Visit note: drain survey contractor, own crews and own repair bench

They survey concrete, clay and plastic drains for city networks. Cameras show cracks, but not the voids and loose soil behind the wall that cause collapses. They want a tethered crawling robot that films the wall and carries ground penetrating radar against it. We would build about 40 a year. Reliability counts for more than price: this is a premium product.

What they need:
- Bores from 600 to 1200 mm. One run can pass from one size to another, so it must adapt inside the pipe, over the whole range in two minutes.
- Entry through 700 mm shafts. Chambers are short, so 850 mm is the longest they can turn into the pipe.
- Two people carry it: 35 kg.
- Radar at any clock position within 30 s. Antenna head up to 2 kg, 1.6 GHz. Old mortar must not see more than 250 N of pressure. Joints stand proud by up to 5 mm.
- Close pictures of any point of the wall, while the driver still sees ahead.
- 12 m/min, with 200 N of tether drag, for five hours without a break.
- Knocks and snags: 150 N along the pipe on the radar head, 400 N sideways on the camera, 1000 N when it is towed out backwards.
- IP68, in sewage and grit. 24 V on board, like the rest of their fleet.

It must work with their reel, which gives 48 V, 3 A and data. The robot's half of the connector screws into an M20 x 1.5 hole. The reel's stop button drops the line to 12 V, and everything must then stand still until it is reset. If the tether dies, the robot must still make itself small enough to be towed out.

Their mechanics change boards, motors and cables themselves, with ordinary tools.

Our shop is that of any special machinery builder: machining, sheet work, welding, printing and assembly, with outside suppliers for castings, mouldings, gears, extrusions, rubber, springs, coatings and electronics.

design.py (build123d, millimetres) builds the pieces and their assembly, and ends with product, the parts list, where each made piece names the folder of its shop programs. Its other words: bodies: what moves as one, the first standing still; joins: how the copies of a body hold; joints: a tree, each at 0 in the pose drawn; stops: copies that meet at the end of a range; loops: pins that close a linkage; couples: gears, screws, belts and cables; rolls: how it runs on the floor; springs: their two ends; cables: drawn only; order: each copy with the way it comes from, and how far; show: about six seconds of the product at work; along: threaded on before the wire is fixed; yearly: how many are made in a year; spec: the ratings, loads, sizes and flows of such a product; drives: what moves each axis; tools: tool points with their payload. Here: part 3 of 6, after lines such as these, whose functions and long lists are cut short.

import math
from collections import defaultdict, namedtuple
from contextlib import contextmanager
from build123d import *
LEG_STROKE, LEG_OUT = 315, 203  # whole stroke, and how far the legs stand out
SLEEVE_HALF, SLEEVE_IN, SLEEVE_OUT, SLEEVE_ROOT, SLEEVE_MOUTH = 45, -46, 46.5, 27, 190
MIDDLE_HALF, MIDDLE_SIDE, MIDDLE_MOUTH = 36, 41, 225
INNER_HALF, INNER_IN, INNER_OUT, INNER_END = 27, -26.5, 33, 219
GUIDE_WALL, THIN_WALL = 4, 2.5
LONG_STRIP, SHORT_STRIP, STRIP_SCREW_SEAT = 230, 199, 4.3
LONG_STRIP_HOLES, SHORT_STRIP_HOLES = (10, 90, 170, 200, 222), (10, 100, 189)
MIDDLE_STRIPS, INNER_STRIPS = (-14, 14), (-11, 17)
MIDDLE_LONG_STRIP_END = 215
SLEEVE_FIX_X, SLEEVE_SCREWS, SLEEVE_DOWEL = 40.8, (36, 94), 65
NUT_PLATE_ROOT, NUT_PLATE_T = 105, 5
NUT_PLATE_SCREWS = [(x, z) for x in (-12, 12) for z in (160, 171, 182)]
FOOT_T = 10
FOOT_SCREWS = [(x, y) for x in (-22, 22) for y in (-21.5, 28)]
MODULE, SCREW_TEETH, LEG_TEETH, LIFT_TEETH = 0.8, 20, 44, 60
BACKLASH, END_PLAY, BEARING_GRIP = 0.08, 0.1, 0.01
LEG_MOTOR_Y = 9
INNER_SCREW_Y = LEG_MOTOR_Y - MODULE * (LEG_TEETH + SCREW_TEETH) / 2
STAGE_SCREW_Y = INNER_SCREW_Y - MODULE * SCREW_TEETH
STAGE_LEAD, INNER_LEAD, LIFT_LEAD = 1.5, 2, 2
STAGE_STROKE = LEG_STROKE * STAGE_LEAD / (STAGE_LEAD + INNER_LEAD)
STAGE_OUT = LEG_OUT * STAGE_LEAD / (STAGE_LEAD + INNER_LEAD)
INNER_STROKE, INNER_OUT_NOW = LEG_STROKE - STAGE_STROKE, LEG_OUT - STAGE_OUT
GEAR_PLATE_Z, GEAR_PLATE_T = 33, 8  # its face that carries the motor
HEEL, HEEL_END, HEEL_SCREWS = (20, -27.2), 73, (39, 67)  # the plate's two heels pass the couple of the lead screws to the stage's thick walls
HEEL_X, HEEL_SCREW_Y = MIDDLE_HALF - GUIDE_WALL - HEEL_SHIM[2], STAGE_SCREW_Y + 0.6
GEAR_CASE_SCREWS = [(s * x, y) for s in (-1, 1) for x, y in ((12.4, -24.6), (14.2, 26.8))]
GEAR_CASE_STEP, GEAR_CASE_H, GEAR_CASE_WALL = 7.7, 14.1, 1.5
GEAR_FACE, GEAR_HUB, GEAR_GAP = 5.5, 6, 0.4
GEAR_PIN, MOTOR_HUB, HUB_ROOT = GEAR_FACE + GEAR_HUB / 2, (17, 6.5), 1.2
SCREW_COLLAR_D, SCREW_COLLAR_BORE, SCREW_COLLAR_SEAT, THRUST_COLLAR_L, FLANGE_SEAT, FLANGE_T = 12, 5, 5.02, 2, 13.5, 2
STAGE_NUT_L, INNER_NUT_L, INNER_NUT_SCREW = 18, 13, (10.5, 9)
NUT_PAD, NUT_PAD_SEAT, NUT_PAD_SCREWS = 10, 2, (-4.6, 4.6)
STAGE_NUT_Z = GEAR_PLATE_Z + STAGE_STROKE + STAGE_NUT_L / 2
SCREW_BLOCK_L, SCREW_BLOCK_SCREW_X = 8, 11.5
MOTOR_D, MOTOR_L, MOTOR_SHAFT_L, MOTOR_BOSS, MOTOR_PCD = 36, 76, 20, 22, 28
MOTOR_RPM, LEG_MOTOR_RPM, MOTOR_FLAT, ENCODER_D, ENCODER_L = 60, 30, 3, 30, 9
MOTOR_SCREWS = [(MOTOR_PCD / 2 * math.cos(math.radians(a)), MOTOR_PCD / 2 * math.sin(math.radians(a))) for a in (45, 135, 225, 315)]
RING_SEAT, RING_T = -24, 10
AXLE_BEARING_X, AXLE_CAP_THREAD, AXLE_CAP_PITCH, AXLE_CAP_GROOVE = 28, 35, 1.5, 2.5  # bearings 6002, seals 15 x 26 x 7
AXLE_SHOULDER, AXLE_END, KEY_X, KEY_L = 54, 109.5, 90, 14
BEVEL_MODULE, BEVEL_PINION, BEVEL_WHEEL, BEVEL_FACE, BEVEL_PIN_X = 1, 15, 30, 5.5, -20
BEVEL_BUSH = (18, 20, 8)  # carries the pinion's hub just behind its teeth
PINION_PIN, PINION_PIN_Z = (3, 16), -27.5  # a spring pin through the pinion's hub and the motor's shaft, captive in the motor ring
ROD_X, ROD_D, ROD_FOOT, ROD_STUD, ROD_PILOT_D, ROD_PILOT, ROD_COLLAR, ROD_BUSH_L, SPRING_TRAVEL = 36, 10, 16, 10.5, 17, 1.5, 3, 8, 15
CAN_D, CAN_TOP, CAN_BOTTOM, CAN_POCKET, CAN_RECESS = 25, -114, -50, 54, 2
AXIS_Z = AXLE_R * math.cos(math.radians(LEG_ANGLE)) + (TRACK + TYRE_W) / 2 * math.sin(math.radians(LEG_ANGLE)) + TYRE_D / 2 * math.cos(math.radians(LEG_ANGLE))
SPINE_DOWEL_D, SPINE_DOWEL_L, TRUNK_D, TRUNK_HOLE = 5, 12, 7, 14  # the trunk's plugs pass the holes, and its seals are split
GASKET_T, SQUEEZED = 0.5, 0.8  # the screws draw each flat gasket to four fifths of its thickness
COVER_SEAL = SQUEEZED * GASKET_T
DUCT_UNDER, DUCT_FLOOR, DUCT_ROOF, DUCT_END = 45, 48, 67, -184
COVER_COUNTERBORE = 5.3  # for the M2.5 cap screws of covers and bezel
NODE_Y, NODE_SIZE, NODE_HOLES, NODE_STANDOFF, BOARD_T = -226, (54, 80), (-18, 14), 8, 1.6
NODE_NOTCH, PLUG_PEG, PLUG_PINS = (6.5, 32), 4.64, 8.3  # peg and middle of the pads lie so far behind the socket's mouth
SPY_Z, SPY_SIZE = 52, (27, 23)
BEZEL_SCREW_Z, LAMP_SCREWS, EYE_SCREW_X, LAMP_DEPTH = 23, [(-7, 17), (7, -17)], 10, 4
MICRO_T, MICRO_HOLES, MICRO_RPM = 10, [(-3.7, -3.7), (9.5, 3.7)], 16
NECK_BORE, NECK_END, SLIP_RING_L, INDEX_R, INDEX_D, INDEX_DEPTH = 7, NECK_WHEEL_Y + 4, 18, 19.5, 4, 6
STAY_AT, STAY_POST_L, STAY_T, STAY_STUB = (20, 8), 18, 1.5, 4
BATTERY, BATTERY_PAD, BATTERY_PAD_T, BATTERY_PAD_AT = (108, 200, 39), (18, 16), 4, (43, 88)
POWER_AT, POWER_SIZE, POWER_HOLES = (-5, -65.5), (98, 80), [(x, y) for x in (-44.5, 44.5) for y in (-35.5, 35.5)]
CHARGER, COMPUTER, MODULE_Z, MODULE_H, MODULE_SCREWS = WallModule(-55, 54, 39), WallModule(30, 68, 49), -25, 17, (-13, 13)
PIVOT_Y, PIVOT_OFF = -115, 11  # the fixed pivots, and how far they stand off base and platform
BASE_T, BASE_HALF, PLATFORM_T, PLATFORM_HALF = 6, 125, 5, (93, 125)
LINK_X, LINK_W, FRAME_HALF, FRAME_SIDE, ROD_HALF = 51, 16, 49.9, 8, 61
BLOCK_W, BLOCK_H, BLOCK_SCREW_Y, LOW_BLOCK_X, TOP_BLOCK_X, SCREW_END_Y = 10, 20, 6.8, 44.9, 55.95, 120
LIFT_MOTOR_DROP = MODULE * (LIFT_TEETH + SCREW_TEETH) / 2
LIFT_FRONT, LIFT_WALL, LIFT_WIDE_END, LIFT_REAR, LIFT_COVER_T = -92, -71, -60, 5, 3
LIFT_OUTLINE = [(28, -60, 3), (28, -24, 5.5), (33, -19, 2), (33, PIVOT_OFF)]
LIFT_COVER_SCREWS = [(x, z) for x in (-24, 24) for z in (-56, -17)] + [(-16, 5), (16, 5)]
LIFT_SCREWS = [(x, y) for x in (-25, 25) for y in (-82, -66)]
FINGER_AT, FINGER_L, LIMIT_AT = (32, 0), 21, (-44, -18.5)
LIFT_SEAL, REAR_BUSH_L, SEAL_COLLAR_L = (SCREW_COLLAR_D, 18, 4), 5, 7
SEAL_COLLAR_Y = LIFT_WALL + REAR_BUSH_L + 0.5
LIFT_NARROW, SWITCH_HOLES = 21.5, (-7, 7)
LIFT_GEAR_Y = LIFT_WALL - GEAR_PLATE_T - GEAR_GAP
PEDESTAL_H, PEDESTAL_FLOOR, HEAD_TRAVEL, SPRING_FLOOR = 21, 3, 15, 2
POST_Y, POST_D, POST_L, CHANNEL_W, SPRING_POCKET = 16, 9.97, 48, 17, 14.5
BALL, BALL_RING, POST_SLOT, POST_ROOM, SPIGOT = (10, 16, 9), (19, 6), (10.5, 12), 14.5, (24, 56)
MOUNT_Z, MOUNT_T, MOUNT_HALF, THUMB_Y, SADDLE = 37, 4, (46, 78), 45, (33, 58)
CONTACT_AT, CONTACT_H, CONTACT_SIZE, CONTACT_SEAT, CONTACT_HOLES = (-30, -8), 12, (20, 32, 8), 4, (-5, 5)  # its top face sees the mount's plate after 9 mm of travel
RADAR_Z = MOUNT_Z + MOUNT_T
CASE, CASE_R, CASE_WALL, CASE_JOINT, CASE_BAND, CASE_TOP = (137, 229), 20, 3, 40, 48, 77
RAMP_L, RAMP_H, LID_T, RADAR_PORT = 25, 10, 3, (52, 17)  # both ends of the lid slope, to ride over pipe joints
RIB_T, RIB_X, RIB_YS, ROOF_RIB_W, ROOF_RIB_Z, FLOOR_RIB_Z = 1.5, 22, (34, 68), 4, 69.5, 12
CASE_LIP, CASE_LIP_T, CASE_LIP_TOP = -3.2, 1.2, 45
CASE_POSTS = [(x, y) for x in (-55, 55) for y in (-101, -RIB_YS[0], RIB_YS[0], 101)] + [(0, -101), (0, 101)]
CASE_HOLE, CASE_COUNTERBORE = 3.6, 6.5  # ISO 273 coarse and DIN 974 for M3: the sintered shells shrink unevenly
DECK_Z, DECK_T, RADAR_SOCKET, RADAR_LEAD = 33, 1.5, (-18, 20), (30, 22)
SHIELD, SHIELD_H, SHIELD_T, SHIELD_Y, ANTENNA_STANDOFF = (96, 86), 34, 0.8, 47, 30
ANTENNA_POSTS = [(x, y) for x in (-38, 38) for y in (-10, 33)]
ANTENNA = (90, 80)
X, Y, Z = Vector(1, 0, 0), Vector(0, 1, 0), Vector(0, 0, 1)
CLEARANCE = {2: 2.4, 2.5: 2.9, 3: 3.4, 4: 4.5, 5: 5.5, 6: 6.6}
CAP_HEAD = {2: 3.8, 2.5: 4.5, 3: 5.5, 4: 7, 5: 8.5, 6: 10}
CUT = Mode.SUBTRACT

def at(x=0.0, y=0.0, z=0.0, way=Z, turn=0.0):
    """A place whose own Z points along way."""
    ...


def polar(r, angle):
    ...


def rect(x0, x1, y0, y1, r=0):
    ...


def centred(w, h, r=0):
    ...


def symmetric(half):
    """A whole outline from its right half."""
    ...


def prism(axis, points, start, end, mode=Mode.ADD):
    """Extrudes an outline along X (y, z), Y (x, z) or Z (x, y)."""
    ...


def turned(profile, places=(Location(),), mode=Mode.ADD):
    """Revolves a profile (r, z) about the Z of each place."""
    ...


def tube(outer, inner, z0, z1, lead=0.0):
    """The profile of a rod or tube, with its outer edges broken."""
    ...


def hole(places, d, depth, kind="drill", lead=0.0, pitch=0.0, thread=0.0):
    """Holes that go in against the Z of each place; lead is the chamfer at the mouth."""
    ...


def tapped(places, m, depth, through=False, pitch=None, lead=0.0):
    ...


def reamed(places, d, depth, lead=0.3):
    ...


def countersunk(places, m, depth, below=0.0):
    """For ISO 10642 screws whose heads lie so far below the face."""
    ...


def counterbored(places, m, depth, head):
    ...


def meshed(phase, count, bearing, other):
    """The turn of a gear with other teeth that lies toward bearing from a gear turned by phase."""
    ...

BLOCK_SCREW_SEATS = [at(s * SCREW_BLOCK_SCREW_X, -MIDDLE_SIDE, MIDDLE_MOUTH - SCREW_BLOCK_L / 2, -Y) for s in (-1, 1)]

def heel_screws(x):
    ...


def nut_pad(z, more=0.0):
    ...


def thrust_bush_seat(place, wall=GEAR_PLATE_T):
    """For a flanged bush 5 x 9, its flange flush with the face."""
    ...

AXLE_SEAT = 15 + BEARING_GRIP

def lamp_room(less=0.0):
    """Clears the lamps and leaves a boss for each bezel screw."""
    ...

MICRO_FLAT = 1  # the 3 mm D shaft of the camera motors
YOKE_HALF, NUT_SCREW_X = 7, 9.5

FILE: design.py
def make_yoke():
    with BuildPart() as yoke:
        prism("Z", symmetric([(16, -YOKE_HALF, 10), (FRAME_HALF, -5.5, 1), (FRAME_HALF, 5.5, 1), (16, YOKE_HALF, 10)]), -7.5, 7.5)
        hole([at(0, YOKE_HALF, 0, Y)], 11.1, 2 * YOKE_HALF, lead=0.3)
        tapped([at(s * NUT_SCREW_X, YOKE_HALF, 0, Y) for s in (-1, 1)], 3, 8)
        reamed([at(s * FRAME_HALF, 0, 0, s * X) for s in (-1, 1)], 6, 13.5)
        tapped([at(*FINGER_AT, -7.5, -Z)], 5, 9)
    return yoke.part


FINGER = [(0, -FINGER_L), (4, -FINGER_L), (4.5, 0.5 - FINGER_L), (4.5, 0), (1.9, 0), (1.9, 1.6), (2.5, 1.6), (2.5, 7.4), (1.9, 8), (0, 8)]


def make_switch_finger():
    with BuildPart() as finger:
        turned(FINGER)
        hole([at(4.5, 0, 6 - FINGER_L, X)], 4, 9)
    return finger.part


LIFT_GEAR_ROOMS = [(0, MODULE * (SCREW_TEETH + 4)), (-LIFT_MOTOR_DROP, MODULE * (LIFT_TEETH + 4))]
LIFT_ACCESS = [at(33, LIFT_GEAR_Y - GEAR_PIN, 0, X), at(28, LIFT_GEAR_Y - GEAR_PIN, -LIFT_MOTOR_DROP, X)]


def make_lift_housing():
    """About the lead screw's axis."""
    drop = -LIFT_MOTOR_DROP
    with BuildPart() as housing:
        prism("Y", symmetric(LIFT_OUTLINE), LIFT_FRONT, LIFT_WIDE_END)
        prism("Y", rect(-LIFT_NARROW, LIFT_NARROW, drop - LIFT_NARROW, drop + LIFT_NARROW, 6), LIFT_WIDE_END, LIFT_REAR)
        for z, d in LIFT_GEAR_ROOMS:
            hole([at(0, LIFT_FRONT, z, -Y)], d, LIFT_WALL - GEAR_PLATE_T - LIFT_FRONT, "pocket")
        hole([at(0, LIFT_REAR, drop, Y)], MOTOR_D + 1, LIFT_REAR - LIFT_WALL, "pocket", 0.5)
        hole([at(0, LIFT_WIDE_END, 0, Y)], *LIFT_SEAL[1:], "flat", 0.4)
        hole([at(0, LIFT_WIDE_END - LIFT_SEAL[2], 0, Y)], FLANGE_SEAT, LIFT_WIDE_END - LIFT_SEAL[2] - SEAL_COLLAR_Y + FLANGE_T, "flat")
        thrust_bush_seat(at(0, LIFT_WALL - GEAR_PLATE_T, 0, -Y), SEAL_COLLAR_Y - FLANGE_T - LIFT_WALL + GEAR_PLATE_T)
        hole([at(0, LIFT_WALL - GEAR_PLATE_T, drop, -Y)], MOTOR_BOSS + 0.05, GEAR_PLATE_T, "bore")
        countersunk([at(x, LIFT_WALL - GEAR_PLATE_T, drop + z, -Y) for x, z in MOTOR_SCREWS], 3, GEAR_PLATE_T)
        tapped([at(x, LIFT_FRONT, z, -Y) for x, z in LIFT_COVER_SCREWS], 2.5, 7.5)
        tapped([at(x, y, PIVOT_OFF) for x, y in LIFT_SCREWS], 4, 8)
        hole(LIFT_ACCESS[:1], 4, 24)  # the gear's pin is driven through here
        hole(LIFT_ACCESS[1:], 4, 3.5)  # key to the set screw
        tapped([at(LIFT_NARROW, LIMIT_AT[0] + y, LIMIT_AT[1], X) for y in SWITCH_HOLES], 2.5, 4.5)
    return housing.part


SEAL_COLLAR = tube(SCREW_COLLAR_D, SCREW_COLLAR_BORE, 0, SEAL_COLLAR_L, 0.4)


def make_seal_collar():
    with BuildPart() as collar:
        turned(SEAL_COLLAR)
    return collar.part


def make_lift_gasket():
    with BuildPart() as gasket:
        prism("Z", symmetric(LIFT_OUTLINE), 0, GASKET_T)
        for y, d in LIFT_GEAR_ROOMS:
            hole([at(0, y, GASKET_T)], d, GASKET_T, "pocket")
        hole([at(x, y, GASKET_T) for x, y in LIFT_COVER_SCREWS], 2.6, GASKET_T)
    return gasket.part


def make_lift_cover():
    with BuildPart() as cover:
        prism("Z", symmetric(LIFT_OUTLINE), 0, LIFT_COVER_T)
        prism("Z", rect(-40, 40, -28, -21), LIFT_COVER_T - 1.5, LIFT_COVER_T, CUT)
        hole([at(x, y, LIFT_COVER_T) for x, y in LIFT_COVER_SCREWS], COVER_COUNTERBORE, 1.5, "flat")
        hole([at(x, y, LIFT_COVER_T) for x, y in LIFT_COVER_SCREWS], CLEARANCE[2.5], LIFT_COVER_T)
    return cover.part


# ======== Sprung head and radar ========
def make_pedestal():
    with BuildPart() as pedestal:
        prism("X", symmetric([(20, 0), (27, 12), (27, PEDESTAL_H)]), -11, 11)
        prism("Z", centred(CHANNEL_W, 60), PEDESTAL_FLOOR, PEDESTAL_H, CUT)
        hole([at(0, 0, PEDESTAL_FLOOR)], SPRING_POCKET, PEDESTAL_FLOOR - SPRING_FLOOR, "flat")
        hole([at(0, s * POST_Y, PEDESTAL_FLOOR) for s in (-1, 1)], CLEARANCE[5], PEDESTAL_FLOOR)
        hole([at(s * 11, 0, 10, s * X) for s in (-1, 1)], 6, 2.5)
    return pedestal.part


MOUNT_TOP, SADDLE_ROOF, SPRING_ROOF = PEDESTAL_FLOOR + POST_L, PEDESTAL_H + HEAD_TRAVEL, 41
BALL_Z = MOUNT_TOP - BALL[2] / 2
HEAD_POST = tube(POST_D, 0, 0, POST_L, 0.4)


def make_head_post():
    with BuildPart() as post:
        turned(HEAD_POST)
        tapped([at(way=-Z), at(0, 0, POST_L)], 5, 11)
    return post.part


def make_radar_mount():
    with BuildPart() as mount:
        prism("Z", centred(2 * MOUNT_HALF[0], 2 * MOUNT_HALF[1], 3), MOUNT_Z, RADAR_Z)
        prism("Z", centred(*SADDLE, 1), PEDESTAL_H - 1, MOUNT_Z)
        prism("Z", centred(*SPIGOT, 5), RADAR_Z, MOUNT_TOP)  # spigot for the radar
        prism("Z", centred(SADDLE[0] - 4.5, 2 * SADDLE[1]), PEDESTAL_H - 1, SADDLE_ROOF, CUT)
        for s in (-1, 1):
            for e in (-1, 1):
                prism("Z", [(s * 38, e * 16, 3.2), (s * 38, e * 62, 3.2), (s * 20, e * 32, 3.2), (s * 20, e * 16, 3.2)], MOUNT_Z, RADAR_Z, CUT)
            prism("Z", [(-32, s * 71, 3.2), (32, s * 71, 3.2), (20, s * 55, 3.2), (-20, s * 55, 3.2)], MOUNT_Z, RADAR_Z, CUT)
        hole([at(0, 0, SADDLE_ROOF, -Z)], SPRING_POCKET, SPRING_ROOF - SADDLE_ROOF, "flat", 0.4)
        hole([at(0, s * POST_Y, SADDLE_ROOF, -Z) for s in (-1, 1)], POST_ROOM, BALL_Z - 2 - SADDLE_ROOF, "flat")
        hole([at(0, -POST_Y, MOUNT_TOP)], BALL_RING[0] - 0.04, (BALL[2] + BALL_RING[1]) / 2, "bore", 0.4)
        hole([at(0, -POST_Y, BALL_Z - BALL_RING[1] / 2)], BALL[1] + 0.5, 1.5, "flat")  # clears the ball
        prism("Z", rect(-POST_SLOT[0] / 2, POST_SLOT[0] / 2, POST_Y - POST_SLOT[1] / 2, POST_Y + POST_SLOT[1] / 2, POST_SLOT[0] / 2), BALL_Z - 2, MOUNT_TOP, CUT)
        hole([at(0, POST_Y, MOUNT_TOP)], 12.5, MOUNT_TOP - BALL_Z - 2, "pocket")
        hole([at(0, s * THUMB_Y, RADAR_Z) for s in (-1, 1)], CLEARANCE[4], MOUNT_T)
        hole([at(s * SADDLE[0] / 2, y, 29, s * X) for s in (-1, 1) for y in (-16, 0, 16)], 6, 2.25)
    return mount.part


def case_outline(more):
    return centred(CASE[0] + 2 * more, CASE[1] + 2 * more, CASE_R + more)


RADAR_INSERTS = [at(0, -THUMB_Y, 0, -Z), at(0, THUMB_Y, 0, -Z), at(*RADAR_PORT, 0, -Z)]


DECK_EDGE = CASE_LIP - CASE_LIP_T - 0.4


def ribs(thick, across, along):
    """Two ribs along the case and four across it, each from the right half of its outline."""
    for s in (-1, 1):
        prism("X", symmetric(along), s * RIB_X - thick / 2, s * RIB_X + thick / 2)
        for y in RIB_YS:
            prism("Y", symmetric(across), s * y - thick / 2, s * y + thick / 2)


def floor_rib(wall, free):
    """Low under the radar's modules, and up to the deck beyond them."""
    return [(wall - 8, 2), (wall - 1, 9), (wall - 1, DECK_Z), (free, DECK_Z), (free, FLOOR_RIB_Z, 3)]

def make_radar_base():
    with BuildPart() as base:
        prism("Z", case_outline(0), 0, CASE_JOINT - 2)
        fillet(base.faces().sort_by(Axis.Z)[0].edges(), 11)
        prism("Z", case_outline(3), CASE_JOINT - 3, CASE_BAND)
        with BuildPart(mode=CUT) as room:
            prism("Z", case_outline(-CASE_WALL), CASE_WALL, CASE_JOINT)
            fillet(room.faces().sort_by(Axis.Z)[0].edges(), 11 - CASE_WALL)
        prism("Z", case_outline(1.3), CASE_JOINT, CASE_BAND, CUT)
        with BuildPart():
            prism("Z", case_outline(1 - CASE_WALL), CASE_JOINT - 3, CASE_JOINT)
            prism("Z", case_outline(CASE_LIP), CASE_JOINT, CASE_LIP_TOP)
            prism("Z", case_outline(CASE_LIP - CASE_LIP_T), CASE_JOINT - 3, CASE_LIP_TOP, CUT)
        ribs(RIB_T, floor_rib(CASE[0] / 2, SHIELD[0] / 2 - 3), floor_rib(CASE[1] / 2, SHIELD_Y + SHIELD[1] / 2 - 3))
        prism("Y", symmetric(floor_rib(CASE[0] / 2, 0)[:3]), -RIB_T / 2, RIB_T / 2)
        hole([at(x, RIB_T / 2, RADAR_LEAD[1], Y) for x in (-RADAR_LEAD[0], RADAR_LEAD[0])], 14, RIB_T)  # for the modules' lead and the air
        prism("Z", centred(SPIGOT[0] + 6.6, SPIGOT[1] + 6.6, 8), 1, DECK_Z)
        prism("Z", centred(SPIGOT[0] + 0.6, SPIGOT[1] + 0.6, 5.3), 0, DECK_Z - CASE_WALL, CUT)
        turned(tube(11, 0, 1.5, DECK_Z), [at(x, y, 0) for x, y in CASE_POSTS])
        turned(tube(11, 0, 1, 10), [at(*RADAR_PORT), *(at(0, s * THUMB_Y, 0) for s in (-1, 1))])
        posts = [at(x, y, 0, -Z) for x, y in CASE_POSTS]
        hole(posts, CASE_COUNTERBORE, DECK_Z - 4, "flat")
        hole(posts, CASE_HOLE, DECK_Z)
        hole(RADAR_INSERTS, 5, 8)
        hole([at(*RADAR_PORT, 0, -Z)], 3, 10)  # test port
        hole([at(-CASE[0] / 2, *RADAR_SOCKET, -X)], 10.2, CASE_WALL + 1)
        for s in (-1, 1):  # marks of the antenna's middle
            prism("X", rect(-1.5, 1.5, 21, 34, 1.5), s * (CASE[0] / 2 - 1.2), s * CASE[0] / 2, CUT)
            prism("Y", rect(-1.5, 1.5, 21, 34, 1.5), s * (CASE[1] / 2 - 1.2), s * CASE[1] / 2, CUT)
    return base.part


CASE_SEAL, CATCH_Z, LID_SKIRT = 4, 58.5, 6


def under_roof(top):
    """Seen from the side, what lies under a roof that slopes down at both ends."""
    flat = CASE[1] / 2 + LID_T - RAMP_L
    return symmetric([(flat + 2 * RAMP_L, 0), (flat + 2 * RAMP_L, top - 2 * RAMP_H), (flat, top, 20)])


def roof_foot(wall, free):
    """Stands on the deck beside the shields, and steps over the base's lip to the wall."""
    deck, edge, over = DECK_Z + DECK_T, wall + DECK_EDGE, CASE_LIP_TOP + 1
    return [(free, ROOF_RIB_Z + 1), (free, deck), (edge, deck), (edge, over), (wall - 1, over), (wall - 1, CASE_TOP)]


def make_radar_top():
    with BuildPart() as top:
        prism("Z", case_outline(1), CASE_JOINT + CASE_SEAL - 1.3, CASE_TOP + 1)  # squeezes the closed-cell gasket by a third
        with BuildPart(mode=CUT):
            prism("Z", case_outline(1 - CASE_WALL), CASE_JOINT, CASE_TOP)
            prism("X", under_roof(CASE_TOP - CASE_WALL), -CASE[0], CASE[0], Mode.INTERSECT)
        turned(tube(8, 0, DECK_Z + DECK_T, CASE_TOP), [at(x, y, 0) for x, y in CASE_POSTS])
        across, along = roof_foot(CASE[0] / 2, SHIELD[0] / 2 + 1), roof_foot(CASE[1] / 2, SHIELD_Y + SHIELD[1] / 2 + 1)
        ribs(RIB_T, across, along)
        ribs(ROOF_RIB_W, *([(x, ROOF_RIB_Z), (x, CASE_TOP)] for x in (CASE[0] / 2 - 1, CASE[1] / 2 - 1)))
        prism("Y", symmetric(across[2:]), -RIB_T / 2, RIB_T / 2)
        prism("X", under_roof(CASE_TOP), -CASE[0], CASE[0], Mode.INTERSECT)
        hole([at(x, y, DECK_Z + DECK_T, -Z) for x, y in CASE_POSTS], 4, 9)
        for s in (-1, 1):
            y = s * (CASE[1] / 2 + 1)
            prism("X", [(y - s, CATCH_Z - 1), (y + s * 1, CATCH_Z - 1), (y + s * 1, CATCH_Z - 0.3), (y, CATCH_Z + 1.2), (y - s, CATCH_Z + 1.2)], -16, 16)
    return top.part


def make_wear_lid():
    hem = CASE_TOP - LID_SKIRT - RAMP_H
    with BuildPart() as lid:
        prism("Z", case_outline(3), CASE_BAND, CASE_TOP + 2 * LID_T)
        prism("X", under_roof(CASE_TOP + LID_T), -CASE[0], CASE[0], Mode.INTERSECT)
        fillet([edge for edge in lid.edges() if edge.bounding_box().min.Z > hem and edge.bounding_box().size.X < CASE[0]], 3.5)
        with BuildPart(mode=CUT):
            prism("Z", case_outline(1.3), CASE_BAND, CASE_TOP + 1)
            prism("X", under_roof(CASE_TOP), -CASE[0], CASE[0], Mode.INTERSECT)
        prism("X", under_roof(CASE_TOP - LID_SKIRT), -CASE[0], CASE[0], CUT)
        for s in (-1, 1):
            inner, outer = s * (CASE[1] / 2 + 1.3), s * (CASE[1] / 2 + 3)
            prism("Y", symmetric([(24, hem - 7, 3), (28, hem), (28, hem + 2)]), inner, outer)
            prism("Y", rect(-17, 17, CATCH_Z - 1.2, CATCH_Z + 1.5, 0.6), inner, outer, CUT)
    return lid.part


def make_radar_gasket():
    with BuildPart() as gasket:
        prism("Z", case_outline(1), 0, CASE_SEAL)
        prism("Z", case_outline(-CASE_WALL), 0, CASE_SEAL, CUT)
    return gasket.part


def make_radar_deck():
    with BuildPart() as deck:
        prism("Z", case_outline(DECK_EDGE), 0, DECK_T)
        hole([at(x, y, DECK_T) for x, y in CASE_POSTS], CASE_HOLE, DECK_T, "cut")
        hole([at(x, s * (SHIELD_Y + y), DECK_T) for s in (-1, 1) for x, y in ANTENNA_POSTS], CLEARANCE[3], DECK_T, "cut")
        hole([at(0, s * SHIELD_Y, DECK_T) for s in (-1, 1)], 8, DECK_T, "cut")
    return deck.part


SHIELD_BEND = 1


def make_antenna_shield():
    (w, l), t, r = SHIELD, SHIELD_T, SHIELD_BEND
    with BuildPart() as shield:
        for axis, across, along in (("Y", w, l), ("X", l, w)):
            section = symmetric([(across / 2, 0, r + t), (across / 2, SHIELD_H), (across / 2 - t, SHIELD_H), (across / 2 - t, t, r)])
            prism(axis, section, r + t + 0.5 - along / 2, along / 2 - r - t - 0.5)
        hole([at(x, y, t) for x, y in ANTENNA_POSTS], CLEARANCE[3], t, "cut")
        hole([at(0, 0, t)], 8, t, "cut")
    return shield.part


ABSORBER_T = 10


def make_absorber():
    with BuildPart() as foam:
        prism("Z", centred(SHIELD[0] - 5, SHIELD[1] - 5, 3), 0, ABSORBER_T)
        hole([at(x, y, ABSORBER_T) for x, y in [*ANTENNA_POSTS, (0, 0)]], 8, ABSORBER_T, "cut")
    return foam.part


# ======== Springs ========
Coil = namedtuple("Coil", "wire outer coils free fitted")
LEG_SPRING = Coil(2, 15, 11, 58, CAN_POCKET - ROD_BUSH_L)
RADAR_SPRING = Coil(1.4, 14, 11, 55, SPRING_ROOF - SPRING_FLOOR)


def revolved(profile):
    with BuildPart() as part:
        turned(profile)
    return part.part


def make_leg_spring():
    return revolved(tube(LEG_SPRING.outer, LEG_SPRING.outer - 2 * LEG_SPRING.wire, 0, LEG_SPRING.fitted))


def make_radar_spring():
    return revolved(tube(RADAR_SPRING.outer, RADAR_SPRING.outer - 2 * RADAR_SPRING.wire, 0, RADAR_SPRING.fitted))


# ======== Boards ========
def bare_board(outline, holes):
    with BuildPart() as board:
        prism("Z", outline, 0, BOARD_T)
        for x, y, d in holes:
            hole([at(x, y, BOARD_T)], d, BOARD_T)
    return board.part


NODE_OUTLINE = symmetric([(NODE_SIZE[0] / 2, -NODE_SIZE[1] / 2, 2), (NODE_SIZE[0] / 2, NODE_SIZE[1] / 2, 2), (NODE_NOTCH[0], NODE_SIZE[1] / 2, 1), (*NODE_NOTCH, 1)])
NODE_BOARD = (NODE_OUTLINE, [(0, y, 3.2) for y in NODE_HOLES])
POWER_BOARD = (centred(*POWER_SIZE, 2), [(x, y, 3.2) for x, y in POWER_HOLES])
LAMP_BOARD = (lamp_room(0.4), [(0, 0, 14.6), *((x, y, 2.2) for x, y in LAMP_SCREWS), *((s * EYE_SCREW_X, 0, 2.2) for s in (-1, 1))])
ANTENNA_BOARD = (centred(*ANTENNA, 2), [(x, y, 3.2) for x, y in ANTENNA_POSTS])


def make_node_board():
    outline, holes = NODE_BOARD
    return bare_board(outline, holes + [(0, NODE_NOTCH[1] - PLUG_PEG, 3)])


def make_power_board():
    return bare_board(*POWER_BOARD)


def make_lamp_board():
    return bare_board(*LAMP_BOARD)


def make_antenna_board():
    return bare_board(*ANTENNA_BOARD)


# ======== Bought parts ========
KEY_SIZE = {2: 1.5, 2.5: 2, 3: 2.5, 4: 3, 5: 4, 6: 5}
SMALL_KEY_SIZE = {2.5: 1.5, 3: 2, 4: 2.5, 5: 3}


def hexagon(across):
    return [polar(across / math.sqrt(3), 60 * k) for k in range(6)]


def shank(m, length):
    return [(0, -length), (0.38 * m, -length), (m / 2, 0.12 * m - length)]


def with_socket(profile, key, top, depth):
    with BuildPart() as part:
        turned(profile)
        prism("Z", hexagon(key), top - depth, top, CUT)
    return part.part


def make_cap_screw(m, length):
    r = CAP_HEAD[m] / 2
    return with_socket([*shank(m, length), (m / 2, 0), (r, 0), (r, 0.9 * m), (r - 0.1 * m, m), (0, m)], KEY_SIZE[m], m, 0.55 * m)


def make_countersunk_screw(m, length):
    return with_socket([*shank(m, length), (m / 2, -0.62 * m), (1.12 * m, 0), (0, 0)], SMALL_KEY_SIZE[m], 0, 0.44 * m)


def make_button_screw(m, length):
    return with_socket([*shank(m, length), (m / 2, 0), (0.95 * m, 0), (0.95 * m, 0.09 * m), (0.8 * m, 0.3 * m), (0.4 * m, 0.55 * m), (0, 0.55 * m)], SMALL_KEY_SIZE[m], 0.55 * m, 0.35 * m)


def make_set_screw(m, length):
    return with_socket([*shank(m, length), (m / 2, 0), (0, 0)], m / 2, 0, 0.5 * m)


def make_shoulder_screw(length):  # ISO 7379, 6 mm shoulder
    return with_socket([*shank(5, 9.5), (2.5, -2.4), (1.93, -2.4), (1.93, 0), (2.99, 0), (2.99, length), (5, length), (5, length + 4.1), (4.6, length + 4.5), (0, length + 4.5)], 3, length + 4.5, 2.4)


def make_thumb_screw():
    return revolved([*shank(4, 10), (2, 0), (4, 0), (4, 6), (7.6, 6), (8, 6.4), (8, 9.1), (7.6, 9.5), (0, 9.5)])


def make_pin(d, length):
    return revolved(tube(d, 0, 0, length, d / 10))


def make_spring_pin(d, length):  # ISO 8752, as fitted
    with BuildPart() as pin:
        turned(tube(d, 0.6 * d, 0, length, d / 10))
        prism("Z", rect(0, d, -0.06 * d, 0.06 * d), 0, length, CUT)
    return pin.part


def make_ring(bore, outer, width, lead=0.0):
    """A washer, plain bush, insert, clinch standoff or window."""
    return revolved(tube(outer, bore, 0, width, lead))


def make_insert(m, length):
    return revolved(tube(m + 1, m, -length, 0))


def make_flanged_bush(bore, outer, length, flange, thick):
    return revolved([(bore / 2, thick - length), (outer / 2 - 0.3, thick - length), (outer / 2, thick - length + 0.3), (outer / 2, 0), (flange / 2, 0), (flange / 2, thick), (bore / 2, thick)])


def make_hexagon_part(bore, across, height, stud=0):
    """A lock nut or standoff."""
    with BuildPart() as part:
        prism("Z", hexagon(across), 0, height)
        turned(tube(bore, 0, height - 8 if stud else 0, height), mode=CUT)
        if stud:
            turned([*shank(bore, stud), (bore / 2, 0), (0, 0)])
    return part.part


def make_inner_ring(bore, outer, width):
    return revolved(tube(bore + 0.32 * (outer - bore), bore, 0, width))


def make_outer_ring(bore, outer, width):
    return revolved(tube(outer, bore + 0.32 * (outer - bore) + 0.5, 0, width, 0.3))


def make_shaft_seal(bore, outer, width):
    """Its open side faces +Z, and is fitted toward the water, which presses the lip shut."""
    r, h = bore / 2, (outer - bore) / 2
    section = [(0.93, 0), (1, 0.1), (1, 0.9), (0.93, 1), (0.74, 1), (0.72, 0.28), (0.42, 0.28), (0.45, 0.9), (0.3, 0.95), (0, 0.72), (0.25, 0.28), (0.28, 0)]
    return revolved([(r + a * h, b * width) for a, b in section])


def make_o_ring(bore, cord):
    with BuildPart() as ring:
        Torus((bore + cord) / 2, cord / 2)
    return ring.part


def make_key():  # DIN 6885 A
    with BuildPart() as key:
        prism("Z", centred(KEY_L, 4, 2), 0, 4)
    return key.part


def motor_case(d, length, boss, shaft, screws, tail=12):
    """Its front face on z = 0, its terminal or encoder at the rear."""
    r, seam = d / 2, -0.5 * length
    with BuildPart() as case:
        turned([(0, -length - ENCODER_L), (tail / 2, -length - ENCODER_L), (tail / 2, -length), (r - 0.5, -length), (r, 0.5 - length), (r, seam - 0.3), (r - 0.3, seam), (r, seam + 0.3), (r, -0.4), (r - 0.4, 0), (boss / 2, 0), (boss / 2, 2.5),
                (shaft / 2 + 0.05, 2.5), (shaft / 2 + 0.05, -7), (0, -7)])
        turned(tube(3, 0, -7, 0), [at(x, y, 0) for x, y in screws], CUT)
    return case.part


def make_gearmotor():
    return motor_case(MOTOR_D, MOTOR_L, MOTOR_BOSS, 8, MOTOR_SCREWS)


def make_leg_gearmotor():
    return motor_case(MOTOR_D, MOTOR_L, MOTOR_BOSS, 8, MOTOR_SCREWS, ENCODER_D)


INPUT_X, INPUT_L = 9.5, 12


def make_lift_gearmotor():
    """With the plugs of its two switch inputs."""
    rear = -MOTOR_L - ENCODER_L
    with BuildPart() as case:
        add(make_leg_gearmotor())
        turned(tube(7, 0, rear - INPUT_L, rear + 1, 0.5), [at(s * INPUT_X) for s in (-1, 1)])
    return case.part


def make_drilled_shaft():
    with BuildPart() as shaft:
        turned(tube(7.98, 0, -7, MOTOR_SHAFT_L, 0.4))
        turned(tube(PINION_PIN[0], 0, -5, 5), [at(0, 0, PINION_PIN_Z - RING_SEAT + RING_T, X)], CUT)
    return shaft.part


def make_gearmotor_shaft():
    with BuildPart() as shaft:
        turned(tube(7.98, 0, -7, MOTOR_SHAFT_L, 0.4))
        prism("Z", rect(MOTOR_FLAT, 5, -4, 4), 3, MOTOR_SHAFT_L, CUT)
    return shaft.part


ROLL_MOTOR_L, ROLL_SHAFT_L, ROLL_KEY = 110, 44, (14, 30)


def make_roll_motor():
    return motor_case(42, ROLL_MOTOR_L, 25, 12, [polar(17.5, 45 + 90 * k) for k in range(4)], ENCODER_D)


def make_roll_motor_shaft():
    with BuildPart() as shaft:
        turned(tube(11.98, 0, -7, ROLL_SHAFT_L, 0.4))
        prism("X", rect(-1.99, 1.99, *ROLL_KEY, 1.99), 3.5, 7.5)
    return shaft.part


def make_camera_motor():
    with BuildPart() as case:
        prism("Z", rect(-6, 12, -6, 6, 1), -MICRO_T, 0)
        prism("X", rect(-6, 6, -MICRO_T, 0, 3.5), 12, 34)
        turned(tube(3.1, 0, -7, 0), mode=CUT)
        turned(tube(2.2, 0, -MICRO_T, 0), [at(x, y, 0) for x, y in MICRO_HOLES], CUT)
    return case.part


def make_camera_motor_shaft():
    with BuildPart() as shaft:
        turned(tube(3, 0, -7, 8.5, 0.2))
        prism("Z", rect(MICRO_FLAT, 2, -2, 2), 1, 8.5, CUT)
    return shaft.part


def make_grommet():
    return revolved([(4.75, -1.5), (8, -1.5), (8, 0), (6.5, 0), (6.5, PLATFORM_T), (8, PLATFORM_T), (8, PLATFORM_T + 1.5), (4.75, PLATFORM_T + 1.5)])


def make_duct_seal():
    wall, r = DUCT_FLOOR - DUCT_UNDER, TRUNK_HOLE / 2
    return revolved([(TRUNK_D / 2, -1.5), (r + 1.5, -1.5), (r + 1.5, 0), (r + 0.6, 0), (r + 0.6, wall), (r + 1, wall), (r - 0.3, wall + 1.5), (TRUNK_D / 2, wall + 1.5)])


def lead_screw(length, journal, collar=()):
    """Tr8, from z = 0 up; the gear's journal is below, cross-drilled. Where a collar sits between two heights, the thread starts above it."""
    foot = -(GEAR_PLATE_T + GEAR_GAP + GEAR_FACE + GEAR_HUB)
    start = [(2.49, collar[0]), *((SCREW_COLLAR_SEAT / 2, z) for z in collar), (4, collar[1])] if collar else [(2.49, 0), (4, 0)]
    end = [(3.6, length), (2.49, length), (2.49, length + journal - 0.3), (2.2, length + journal)] if journal else [(3.6, length)]
    with BuildPart() as screw:
        turned([(0, foot), (2.2, foot), (2.49, foot + 0.3), *start, (4, length - 0.4), *end, (0, length + journal)])
        turned(tube(2, 0, -3, 3), [at(0, 0, foot + GEAR_HUB / 2, X)], CUT)
    return screw.part


def make_stage_screw():
    return lead_screw(MIDDLE_MOUTH - SCREW_BLOCK_L - 0.3 - GEAR_PLATE_Z, SCREW_BLOCK_L)


def make_inner_screw():
    return lead_screw(INNER_STROKE + INNER_NUT_L + 1, 0, (0, THRUST_COLLAR_L))


def make_lift_screw():
    return lead_screw(SCREW_END_Y - BLOCK_W / 2 - 0.3 - LIFT_WALL, 9, (SEAL_COLLAR_Y - LIFT_WALL, SEAL_COLLAR_Y + SEAL_COLLAR_L - LIFT_WALL))


NUT_BORE, LEG_NUT_BORE = 8.1, 8.5  # the leg nuts have the guides' play, so that they don't bend their screws
NUT_PAD_FACE = SLEEVE_IN - NUT_PAD_SEAT - STAGE_SCREW_Y


def make_stage_nut():
    """About its screw; the pad is screwed into the nut plate."""
    with BuildPart() as nut:
        prism("Z", rect(-7.5, 7.5, -41.5 - STAGE_SCREW_Y, INNER_IN - 0.5 - STAGE_SCREW_Y, 0.5), -STAGE_NUT_L / 2, STAGE_NUT_L / 2)
        prism("Y", nut_pad(0), NUT_PAD_FACE, -NUT_BORE)
        turned(tube(LEG_NUT_BORE, 0, -STAGE_NUT_L, STAGE_NUT_L), mode=CUT)
        turned(tube(4, 0, 0, 10), [at(0, NUT_PAD_FACE, z, Y) for z in NUT_PAD_SCREWS], CUT)
    return nut.part


INNER_NUT_FACE = INNER_IN + THIN_WALL - INNER_SCREW_Y


def make_inner_nut():
    """About its screw; the lug lies in the inner stage's notch, and its two horns stop on the screw block."""
    with BuildPart() as nut:
        prism("Z", rect(-15, 15, INNER_NUT_FACE, 6.5, 0.5), 0, INNER_NUT_L)
        prism("Z", rect(-12, 12, INNER_NUT_FACE - THIN_WALL, INNER_NUT_FACE), 0, 4)
        prism("Z", rect(-10, 10, INNER_NUT_FACE, INNER_NUT_FACE + 3), INNER_NUT_L, 2 * INNER_NUT_L)  # a tail that leans on the wall
        for s in (-1, 1):
            prism("Z", rect(s * 8.5, s * 12, INNER_NUT_FACE - 6.5, INNER_NUT_FACE), 0, 4)
        turned(tube(LEG_NUT_BORE, 0, 0, INNER_NUT_L), mode=CUT)
        turned(tube(FLANGE_SEAT, 0, 0, THRUST_COLLAR_L + 0.3), mode=CUT)  # clears the thrust collar
        turned(tube(3, 0, 0, 7), [at(s * INNER_NUT_SCREW[0], INNER_NUT_FACE, INNER_NUT_SCREW[1], Y) for s in (-1, 1)], CUT)
    return nut.part


def make_lift_nut():
    with BuildPart() as nut:
        prism("Z", centred(28, 13, 6.5), 0, 3)
        turned(tube(11, 0, -2 * YOKE_HALF, 0))
        turned(tube(NUT_BORE, 0, -2 * YOKE_HALF, 3), mode=CUT)
        countersunk([at(s * NUT_SCREW_X, 0, 3) for s in (-1, 1)], 3, 3)
    return nut.part


def bevel_gear(count, mate, bore, hub, phase):
    """The apex of its pitch cone is the origin, its hub points to -Z."""
    m, alpha, delta = BEVEL_MODULE, math.radians(20), math.atan2(count, mate)
    cone, rv, zv = m * math.hypot(count, mate) / 2, m * count / 2 / math.cos(delta), count / math.cos(delta)
    small = 1 - BEVEL_FACE / cone

    def point(k, out, across=0.0):
        return k * Vector(cone * math.sin(delta) + out * math.cos(delta), across, out * math.sin(delta) - cone * math.cos(delta))

    def flank(out):
        a = math.acos(min(rv * math.cos(alpha) / (rv + out), 1))
        half = math.pi / 2 / zv + 1.5 * BACKLASH / (2 * rv) - math.tan(alpha) + alpha + math.tan(a) - a
        return (rv + out) * math.cos(half) - rv, (rv + out) * math.sin(half)

    side = [flank(out * m) for out in (-1.25, -0.5, 0, 0.5, 1.3)]
    gap = Solid.make_loft([Wire.make_polygon([point(k, v, u) for v, u in side] + [point(k, v, -u) for v, u in reversed(side)]) for k in (small - 0.02, 1.02)], ruled=True)
    rim = [(p.X, p.Z) for p in (point(small, -1.5 * m), point(small, m), point(1, m), point(1, -1.6 * m))]
    with BuildPart() as gear:
        turned([(bore / 2, rim[0][1]), *rim, *hub, (bore / 2, hub[-1][1])])
        add([gap.rotate(Axis.Z, phase + 360 * k / count) for k in range(count)], mode=CUT)
    return gear.part


BEVEL_HUB = BEVEL_BUSH[0] / 2 - 0.025


def make_bevel_pinion():
    with BuildPart() as gear:
        add(bevel_gear(BEVEL_PINION, BEVEL_WHEEL, 8, [(BEVEL_HUB - 0.5, -16.6), (BEVEL_HUB, -17.1), (BEVEL_HUB, PINION_PIN_Z - 3.4)], 0))
        turned(tube(8, 0, -13.5, -10.5))
        turned(tube(PINION_PIN[0], 0, -10, 10), [at(0, 0, PINION_PIN_Z, X)], CUT)
    return gear.part


def make_bevel_wheel():
    with BuildPart() as gear:
        add(bevel_gear(BEVEL_WHEEL, BEVEL_PINION, AXLE_SEAT + 0.02, [(12, -9.5), (12, 2 - AXLE_BEARING_X), (9.5, 2 - AXLE_BEARING_X), (9.5, -AXLE_BEARING_X)], 180 / BEVEL_WHEEL))
        turned(tube(4, 0, -13, 13), [at(0, 0, BEVEL_PIN_X, X)], CUT)
    return gear.part


SOCKET_H, PLUG_L, GLAND_L, CABLE_D = 6, 26, 13, 5


def make_socket():  # M8 A-coded, on an M10 x 0.75 body
    with BuildPart() as socket:
        prism("Z", hexagon(12), 0, 2.5)
        turned([*shank(10, 8), (5, SOCKET_H), (0, SOCKET_H)])
        turned(tube(8, 0, 0.5, SOCKET_H), mode=CUT)
    return socket.part


def make_plug():
    """Stands on the socket's mouth."""
    return revolved([*shank(8, 5), (4, 0), (5, 0), (5, 7), (4.2, 7.5), (4.6, 8.5), (4.6, 18), (3.2, PLUG_L), (0, PLUG_L)])


def make_gland():
    with BuildPart() as gland:
        prism("Z", hexagon(11), 0, 3)
        prism("Z", hexagon(11), 4, 10)
        turned([*shank(8, 5), (4, 0), (5, 0), (5, GLAND_L - 2), (3.5, GLAND_L), (0, GLAND_L)])
        turned(tube(CABLE_D + 0.1, 0, -5, GLAND_L), mode=CUT)
    return gland.part


def make_tether_socket():
    with BuildPart() as socket:
        prism("Z", hexagon(24), 0, 4)
        turned([*shank(20, 12), (10, 0), (10, 15), (9.3, 16), (7.5, 16), (7.5, 6), (0, 6)])
    return socket.part


def make_fill_valve():
    with BuildPart() as valve:
        prism("Z", hexagon(11), 0, 4)
        turned([*shank(8, 7), (4, 0), (3.8, 6), (4.7, 6), (4.7, 15), (3.7, 16), (0, 16)])
    return valve.part


def make_guide_camera():
    """Its plate lies in the nose cover's recess."""
    with BuildPart() as camera:
        prism("Z", centred(SPY_SIZE[0] - 0.2, SPY_SIZE[1] - 0.2, 2.2), 0, 3)
        turned([*shank(12, 14), (6, 0), (0, 0)])
        turned([(0, 2.4), (3, 2.4), (4, 1.8), (6.5, 1.8), (7.5, 3), (0, 3)], mode=CUT)
        turned(tube(3, 0, 2.4, 3), [at(x, y, 0) for x in (-9.5, 9.5) for y in (-7.5, 7.5)], CUT)
    return camera.part


def make_camera_module():
    with BuildPart() as module:
        prism("Z", centred(28, 24, 4), -15, 0)
        turned([(0, 0), (7, 0), (7, 6), (6, 6), (4, 5), (0, 5.5)])
        turned(tube(2, 0, -5.5, 0), [at(s * EYE_SCREW_X, 0, 0) for s in (-1, 1)], CUT)
    return module.part


def make_lamp_reflector():
    return revolved([(2.6, 0), (4, 0), (4, 5), (3.7, 5)])


NECK_INSERT = NECK_BORE - 0.05


def make_slip_ring():
    return revolved([(0, -SLIP_RING_L), (NECK_INSERT / 2, -SLIP_RING_L), (NECK_INSERT / 2, 0), (STAY_STUB / 2 + 0.05, 0), (STAY_STUB / 2 + 0.05, -12), (0, -12)])


def make_collar_socket():
    return revolved([(2.55, 0), (NECK_INSERT / 2, 0), (NECK_INSERT / 2, 8), (0, 8), (0, 4.2), (2.55, 4.2)])


def make_collar_plug():
    return revolved([(0, -10), (NECK_INSERT / 2, -10), (NECK_INSERT / 2, -0.2), (2.5, -0.2), (2.5, 3.7), (2.2, 4), (0, 4)])


def make_blanking_plug():
    return revolved([(0, -2.4), (1.8, -2.4), (2.2, -1.8), (2.2, 0), (3, 0), (3, 0.8), (0, 0.8)])


def make_battery():
    with BuildPart() as battery:
        prism("Z", centred(BATTERY[0], BATTERY[1], 10.5), 0, BATTERY[2])
    return battery.part


def make_wall_module(sizes):
    """Its cold plate lies on z = 0."""
    with BuildPart() as module:
        prism("Z", centred(sizes.cold, 44, 2), 0, 10)
        prism("Z", centred(sizes.length, 46, 2), 10, MODULE_H)
        turned(tube(3, 0, 0, 6), [at(x) for x in MODULE_SCREWS], CUT)
    return module.part


def make_radar_module():
    """Hangs under the deck."""
    with BuildPart() as module:
        prism("Z", rect(-43, 43, -15.5, 38.5, 3), -20, 0)
        turned(tube(3, 0, -6, 0), [at(x, y, 0) for x, y in ANTENNA_POSTS], CUT)
    return module.part


MAIN_SWITCH_L, SWITCH_SEAT = 18, 2.2


def make_main_switch():
    return revolved([*shank(16, MAIN_SWITCH_L), (8, 0), (9, 0), (9, 1.2), (8.2, 2), (5.5, 2), (4.5, 1.6), (0, 1.6)])


def make_contact_switch():
    w, l, h = CONTACT_SIZE
    with BuildPart() as switch:
        prism("Z", rect(-w / 2, w / 2, -9, l - 9, 1), 0, h)
        counterbored([at(0, y, h) for y in CONTACT_HOLES], 3, h, h - CONTACT_SEAT)
    return switch.part


def make_head_ball():
    with BuildPart() as ball:
        Sphere(BALL[1] / 2 - 0.03)
        turned(tube(2 * BALL[1], BALL[0], -BALL[2] / 2, BALL[2] / 2), mode=Mode.INTERSECT)
    return ball.part


def make_head_ball_ring():
    with BuildPart() as ring:
        turned(tube(BALL_RING[0], 0, -BALL_RING[1] / 2, BALL_RING[1] / 2, 0.3))
        Sphere(BALL[1] / 2, mode=CUT)
    return ring.part


def make_proximity_switch():
    with BuildPart() as switch:
        prism("Z", rect(-10, 10, -5, 9, 1), 0, 4.8)
        counterbored([at(x, 0, 4.8) for x in SWITCH_HOLES], 2.5, 4.8, 4.8 - SWITCH_SEAT)
    return switch.part


# ======== Assembly: each call of fit() is the next step on the bench ========
HERE = Location()
AXIS = Pos(0, 0, AXIS_Z)
places, bodies = defaultdict(list), defaultdict(list, frame=[])
joins, joints, couples, stops, loops, springs, drives, cables, wheels, order = ([] for _ in range(10))
benches = [order]


def spot(frame, x=0.0, y=0.0, z=0.0):
    return [round(c, 3) for c in (frame * Pos(x, y, z)).position]


def toward(frame, way):
    return [round(c, 5) + 0.0 for c in (frame * Pos(way)).position - frame.position]


def new(piece, body, place):
    places[piece].append(place)
    bodies[body].append(f"{piece}-{len(places[piece])}")
    return bodies[body][-1]


def step(copies, way, travel):
    benches[-1].append({"put": copies, "from": way, "travel": travel} if benches[-1] else {"put": copies})


def fit(piece, body, frame, spots=(HERE,), way=None, travel=40, into=None, by="press"):
    """Copies of a piece, which come from way, or else each along its own Z."""
    copies, ways = [], defaultdict(list)
    for place in (frame * s for s in spots):
        copies.append(new(piece, body, place))
        ways[tuple(toward(frame, way) if way else toward(place, Z))].append(copies[-1])
    for direction, some in ways.items():
        step(some, list(direction), travel)
    joins.extend([copy, into, by] for copy in copies if into)
    return copies if len(copies) > 1 else copies[0]


def fit_unit(parts, place, way, travel):
    """The fixed and the moving part of a bought unit: (piece, body) or (piece, body, own place)."""
    copies = [new(piece, body, place * own[0] if own else place) for piece, body, *own in parts]
    step(copies, toward(place, way), travel)
    return copies


def screws(kind, m, length, body, frame, spots, reach=8):
    return fit(f"{kind} screw M{m}x{length}", body, frame, spots, travel=length + reach)


def bearing(name, place, inner_body, outer_body, shaft, housing):
    inner, outer = fit_unit([(f"{name} inner ring", inner_body), (f"{name} outer ring", outer_body)], place, Z, 100)
    joins.extend([copy, seat, "press"] for copy, seat in ((inner, shaft), (outer, housing)) if seat)
    return inner


@contextmanager
def built_aside(name, frame, way=Z, travel=60, path=None):
    benches.append([])
    yield
    steps = benches.pop()
    first = not any("put" in s for s in benches[-1])
    move = {} if first else {"path": [toward(frame, Vector(p)) for p in path]} if path else {"from": toward(frame, way), "travel": travel}
    benches[-1] += [{"group": name, "steps": steps}, {"put": [f"@{name}"], **move}]


def joint(name, kind, on, frame, way=Z, span=None, moves=None):
    joints.append({"name": name, "type": kind, "on": on, "moves": moves or name, "at": spot(frame), "axis": toward(frame, way), **({"range": [round(v, 2) for v in span]} if span else {})})


def couple(follows, drive, ratio, between, **more):
    couples.append({"follows": follows, "drive": drive, "ratio": ratio, "between": between, **more})


def cable(d, finish, *points):
    """Points are (body, frame, place, direction)."""
    cables.append({"d": d, "finish": finish, "through": [[body, spot(frame, *p), toward(frame, Vector(way).normalized())] for body, frame, p, way in points]})


def gearmotor(piece, name, on, place, travel, turn=0):
    joint(name, "hinge", on, place)
    return fit_unit([(piece, on), (f"{piece} shaft", name, Rot(0, 0, turn))], place, -Z, travel)


def pinned_gear(body, place, screw):
    gear = fit("Screw gear", body, place)
    pin = fit("Spring pin 2x10", body, place, [at(-5, 0, GEAR_PIN, X)], into=gear)
    joins.append([pin, screw, "press"])
    return gear


def motor_gear_on(piece, body, place):
    with built_aside(f"{body} gear", place, Z, 30):
        gear = fit(piece, body, place)
        screws("Set", 4, 5, body, place, [at(8, 0, GEAR_PIN, X)])
    return gear


def fit_strips(body, frame, half, end, strips, long_end, hand):
    for piece, side, last, holes in (("Long guide strip", hand, long_end, LONG_STRIP_HOLES), ("Short guide strip", -hand, end, SHORT_STRIP_HOLES)):
        seats = [at(side * half, y, last, side * X, 90 - 90 * side) for y in strips]
        fit(piece, body, frame, seats, travel=10)
        screws("Countersunk", 3, 8, body, frame, [seat * Pos(0, -y, STRIP_SCREW_SEAT) for seat in seats for y in holes])


LEG_RATIO = LEG_TEETH / SCREW_TEETH
LEG_SPEED = LEG_MOTOR_RPM / 60 * LEG_RATIO * INNER_LEAD

def build_leg(leg, sleeve_frame, hand):
    middle, inner, motor, first, second = (f"{leg} {part}" for part in ("stage", "leg", "leg motor", "stage screw", "inner screw"))
    mid, inn = sleeve_frame * Pos(0, 0, STAGE_OUT), sleeve_frame * Pos(0, 0, LEG_OUT)
    side, back = "Right" if hand > 0 else "Left", GEAR_PLATE_Z - GEAR_PLATE_T
    inner_turn = meshed(0, LEG_TEETH, 90, SCREW_TEETH) % (360 / SCREW_TEETH)
    plate = fit("Gear plate", middle, mid)
    fit("Thrust bush", middle, mid, [at(0, STAGE_SCREW_Y, back + FLANGE_T, -Z), at(0, INNER_SCREW_Y, GEAR_PLATE_Z - FLANGE_T)], travel=15, into=plate)
    stage_set = fit_unit([("Stage screw", first), ("Stage nut", "frame", Pos(0, 0, STAGE_NUT_Z - STAGE_OUT - GEAR_PLATE_Z))], mid * Pos(0, STAGE_SCREW_Y, GEAR_PLATE_Z), Z, 30)
    inner_place = mid * Pos(0, INNER_SCREW_Y, GEAR_PLATE_Z)
    with built_aside(f"{leg} inner screw", mid, Z, 250):
        inner_set = fit_unit([("Inner screw", second, Rot(0, 0, -inner_turn)), ("Inner nut", inner, Pos(0, 0, INNER_OUT_NOW))], inner_place, Z, 250)
        fit("Thrust collar", second, inner_place, way=-Z, travel=25, into=inner_set[0])
    motor_place = mid * at(0, LEG_MOTOR_Y, GEAR_PLATE_Z, -Z)
    unit = gearmotor("Leg gearmotor", motor, middle, motor_place, 230)
    screws("Countersunk", 3, 12, middle, motor_place, [at(x, y, GEAR_PLATE_T) for x, y in MOTOR_SCREWS])
    stage_gear = pinned_gear(first, mid * at(0, STAGE_SCREW_Y, back - GEAR_GAP, -Z), stage_set[0])
    inner_gear = pinned_gear(second, mid * at(0, INNER_SCREW_Y, back - GEAR_GAP, -Z, inner_turn), inner_set[0])
    drive_gear = motor_gear_on("Leg motor gear", motor, mid * at(0, LEG_MOTOR_Y, back - GEAR_GAP, -Z))
    fit("Gear gasket", middle, mid, [Pos(0, 0, back - GASKET_T)], -Z, 20)
    fit("Gear cover", middle, mid, [Pos(0, 0, back - COVER_SEAL)], -Z, 20)
    screws("Cap", 2.5, 12, middle, mid, [at(x, y, back - COVER_SEAL - GEAR_CASE_STEP, -Z) for x, y in GEAR_CASE_SCREWS])
    with built_aside(f"{leg} inner stage", inn, Z, 160):
        fit(f"{side} inner stage", inner, inn)
        fit_strips(inner, inn, INNER_HALF, INNER_END, INNER_STRIPS, INNER_END, hand)
    screws("Countersunk", 3, 8, inner, inn, [at(s * INNER_NUT_SCREW[0], INNER_IN, GEAR_PLATE_Z + INNER_NUT_SCREW[1], -Y) for s in (-1, 1)])
    with built_aside(f"{leg} middle stage", mid, Z, 370):
        stage = fit(f"{side} middle stage", middle, mid)
        fit_strips(middle, mid, MIDDLE_HALF, MIDDLE_MOUTH, MIDDLE_STRIPS, MIDDLE_LONG_STRIP_END, hand)
    with built_aside(f"{leg} screw block", mid, Z, 130):
        block = fit("Screw block", middle, mid)
        fit("Screw bush", middle, mid, [at(0, STAGE_SCREW_Y, MIDDLE_MOUTH - SCREW_BLOCK_L)], -Z, 15, block)
    screws("Countersunk", 3, 8, middle, mid, BLOCK_SCREW_SEATS)
    fit("Heel shim", middle, mid, [at(s * HEEL_X, HEEL_SCREW_Y, sum(HEEL_SCREWS) / 2, s * X) for s in (-1, 1)], -Z, 100)
    screws("Countersunk", 4, 12, middle, mid, heel_screws(MIDDLE_HALF))
    sleeve = fit("Sleeve", "frame", sleeve_frame, way=-Z, travel=130)
    fit("Nut plate", "frame", sleeve_frame, way=-Y, travel=10)
    screws("Countersunk", 3, 8, "frame", sleeve_frame, [at(x, SLEEVE_IN - NUT_PLATE_T + 0.4, z, -Y) for x, z in NUT_PLATE_SCREWS])
    for z in NUT_PAD_SCREWS:
        screws("Countersunk", 4, 12, "frame", sleeve_frame, [at(0, SLEEVE_IN - NUT_PLATE_T, STAGE_NUT_Z + z, -Y)])
    fit("Guide wiper", "frame", sleeve_frame, [at(hand * MIDDLE_HALF, 0, SLEEVE_MOUTH, turn=90 - 90 * hand)], travel=130, into=sleeve, by="glue")
    fit("Guide wiper", middle, mid, [at(hand * INNER_HALF, sum(INNER_STRIPS) / 2, MIDDLE_MOUTH, turn=90 - 90 * hand)], travel=130, into=stage, by="glue")
    fit("Pin 4x12", "frame", sleeve_frame, [at(s * SLEEVE_FIX_X, SLEEVE_IN + 6, SLEEVE_DOWEL, -Y) for s in (-1, 1)], travel=15, into=sleeve)
    fit("Foot", inner, inn, travel=10)
    screws("Countersunk", 4, 20, inner, inn, [at(x, y, INNER_END + FOOT_T) for x, y in FOOT_SCREWS])
    fit("Cable gland", inner, inn, [at(0, LEG_MOTOR_Y, INNER_END + FOOT_T)], travel=10)

    joint(middle, "slide", "frame", mid, span=(-STAGE_OUT, STAGE_STROKE - STAGE_OUT))
    joint(inner, "slide", middle, inn, span=(-INNER_OUT_NOW, INNER_STROKE - INNER_OUT_NOW))
    joint(first, "hinge", middle, mid * Pos(0, STAGE_SCREW_Y, back))
    joint(second, "hinge", middle, mid * Pos(0, INNER_SCREW_Y, back))
    couple(second, inner, -360 / INNER_LEAD, inner_set, unit=True)
    couple(first, second, -1, [stage_gear, inner_gear])
    couple(motor, second, 1 / LEG_RATIO, [drive_gear, inner_gear])
    couple(middle, first, STAGE_LEAD / 360, stage_set[::-1], unit=True)
    stops.append({"joint": inner, "at": -INNER_OUT_NOW, "between": [inner_set[1], plate]})
    stops.append({"joint": inner, "at": INNER_STROKE - INNER_OUT_NOW, "between": [inner_set[1], block]})
    stops.append({"joint": middle, "at": STAGE_STROKE - STAGE_OUT, "between": [stage_set[1], plate]})
    # 5.5 N m (8 at peak) through 44:20 gears, less the friction of both threads and their thrust bushes: enough to raise the robot on standing wheels.
    drives.append({"joint": inner, "by": unit, "rated": 900, "peak": 1350, "speed": LEG_SPEED})
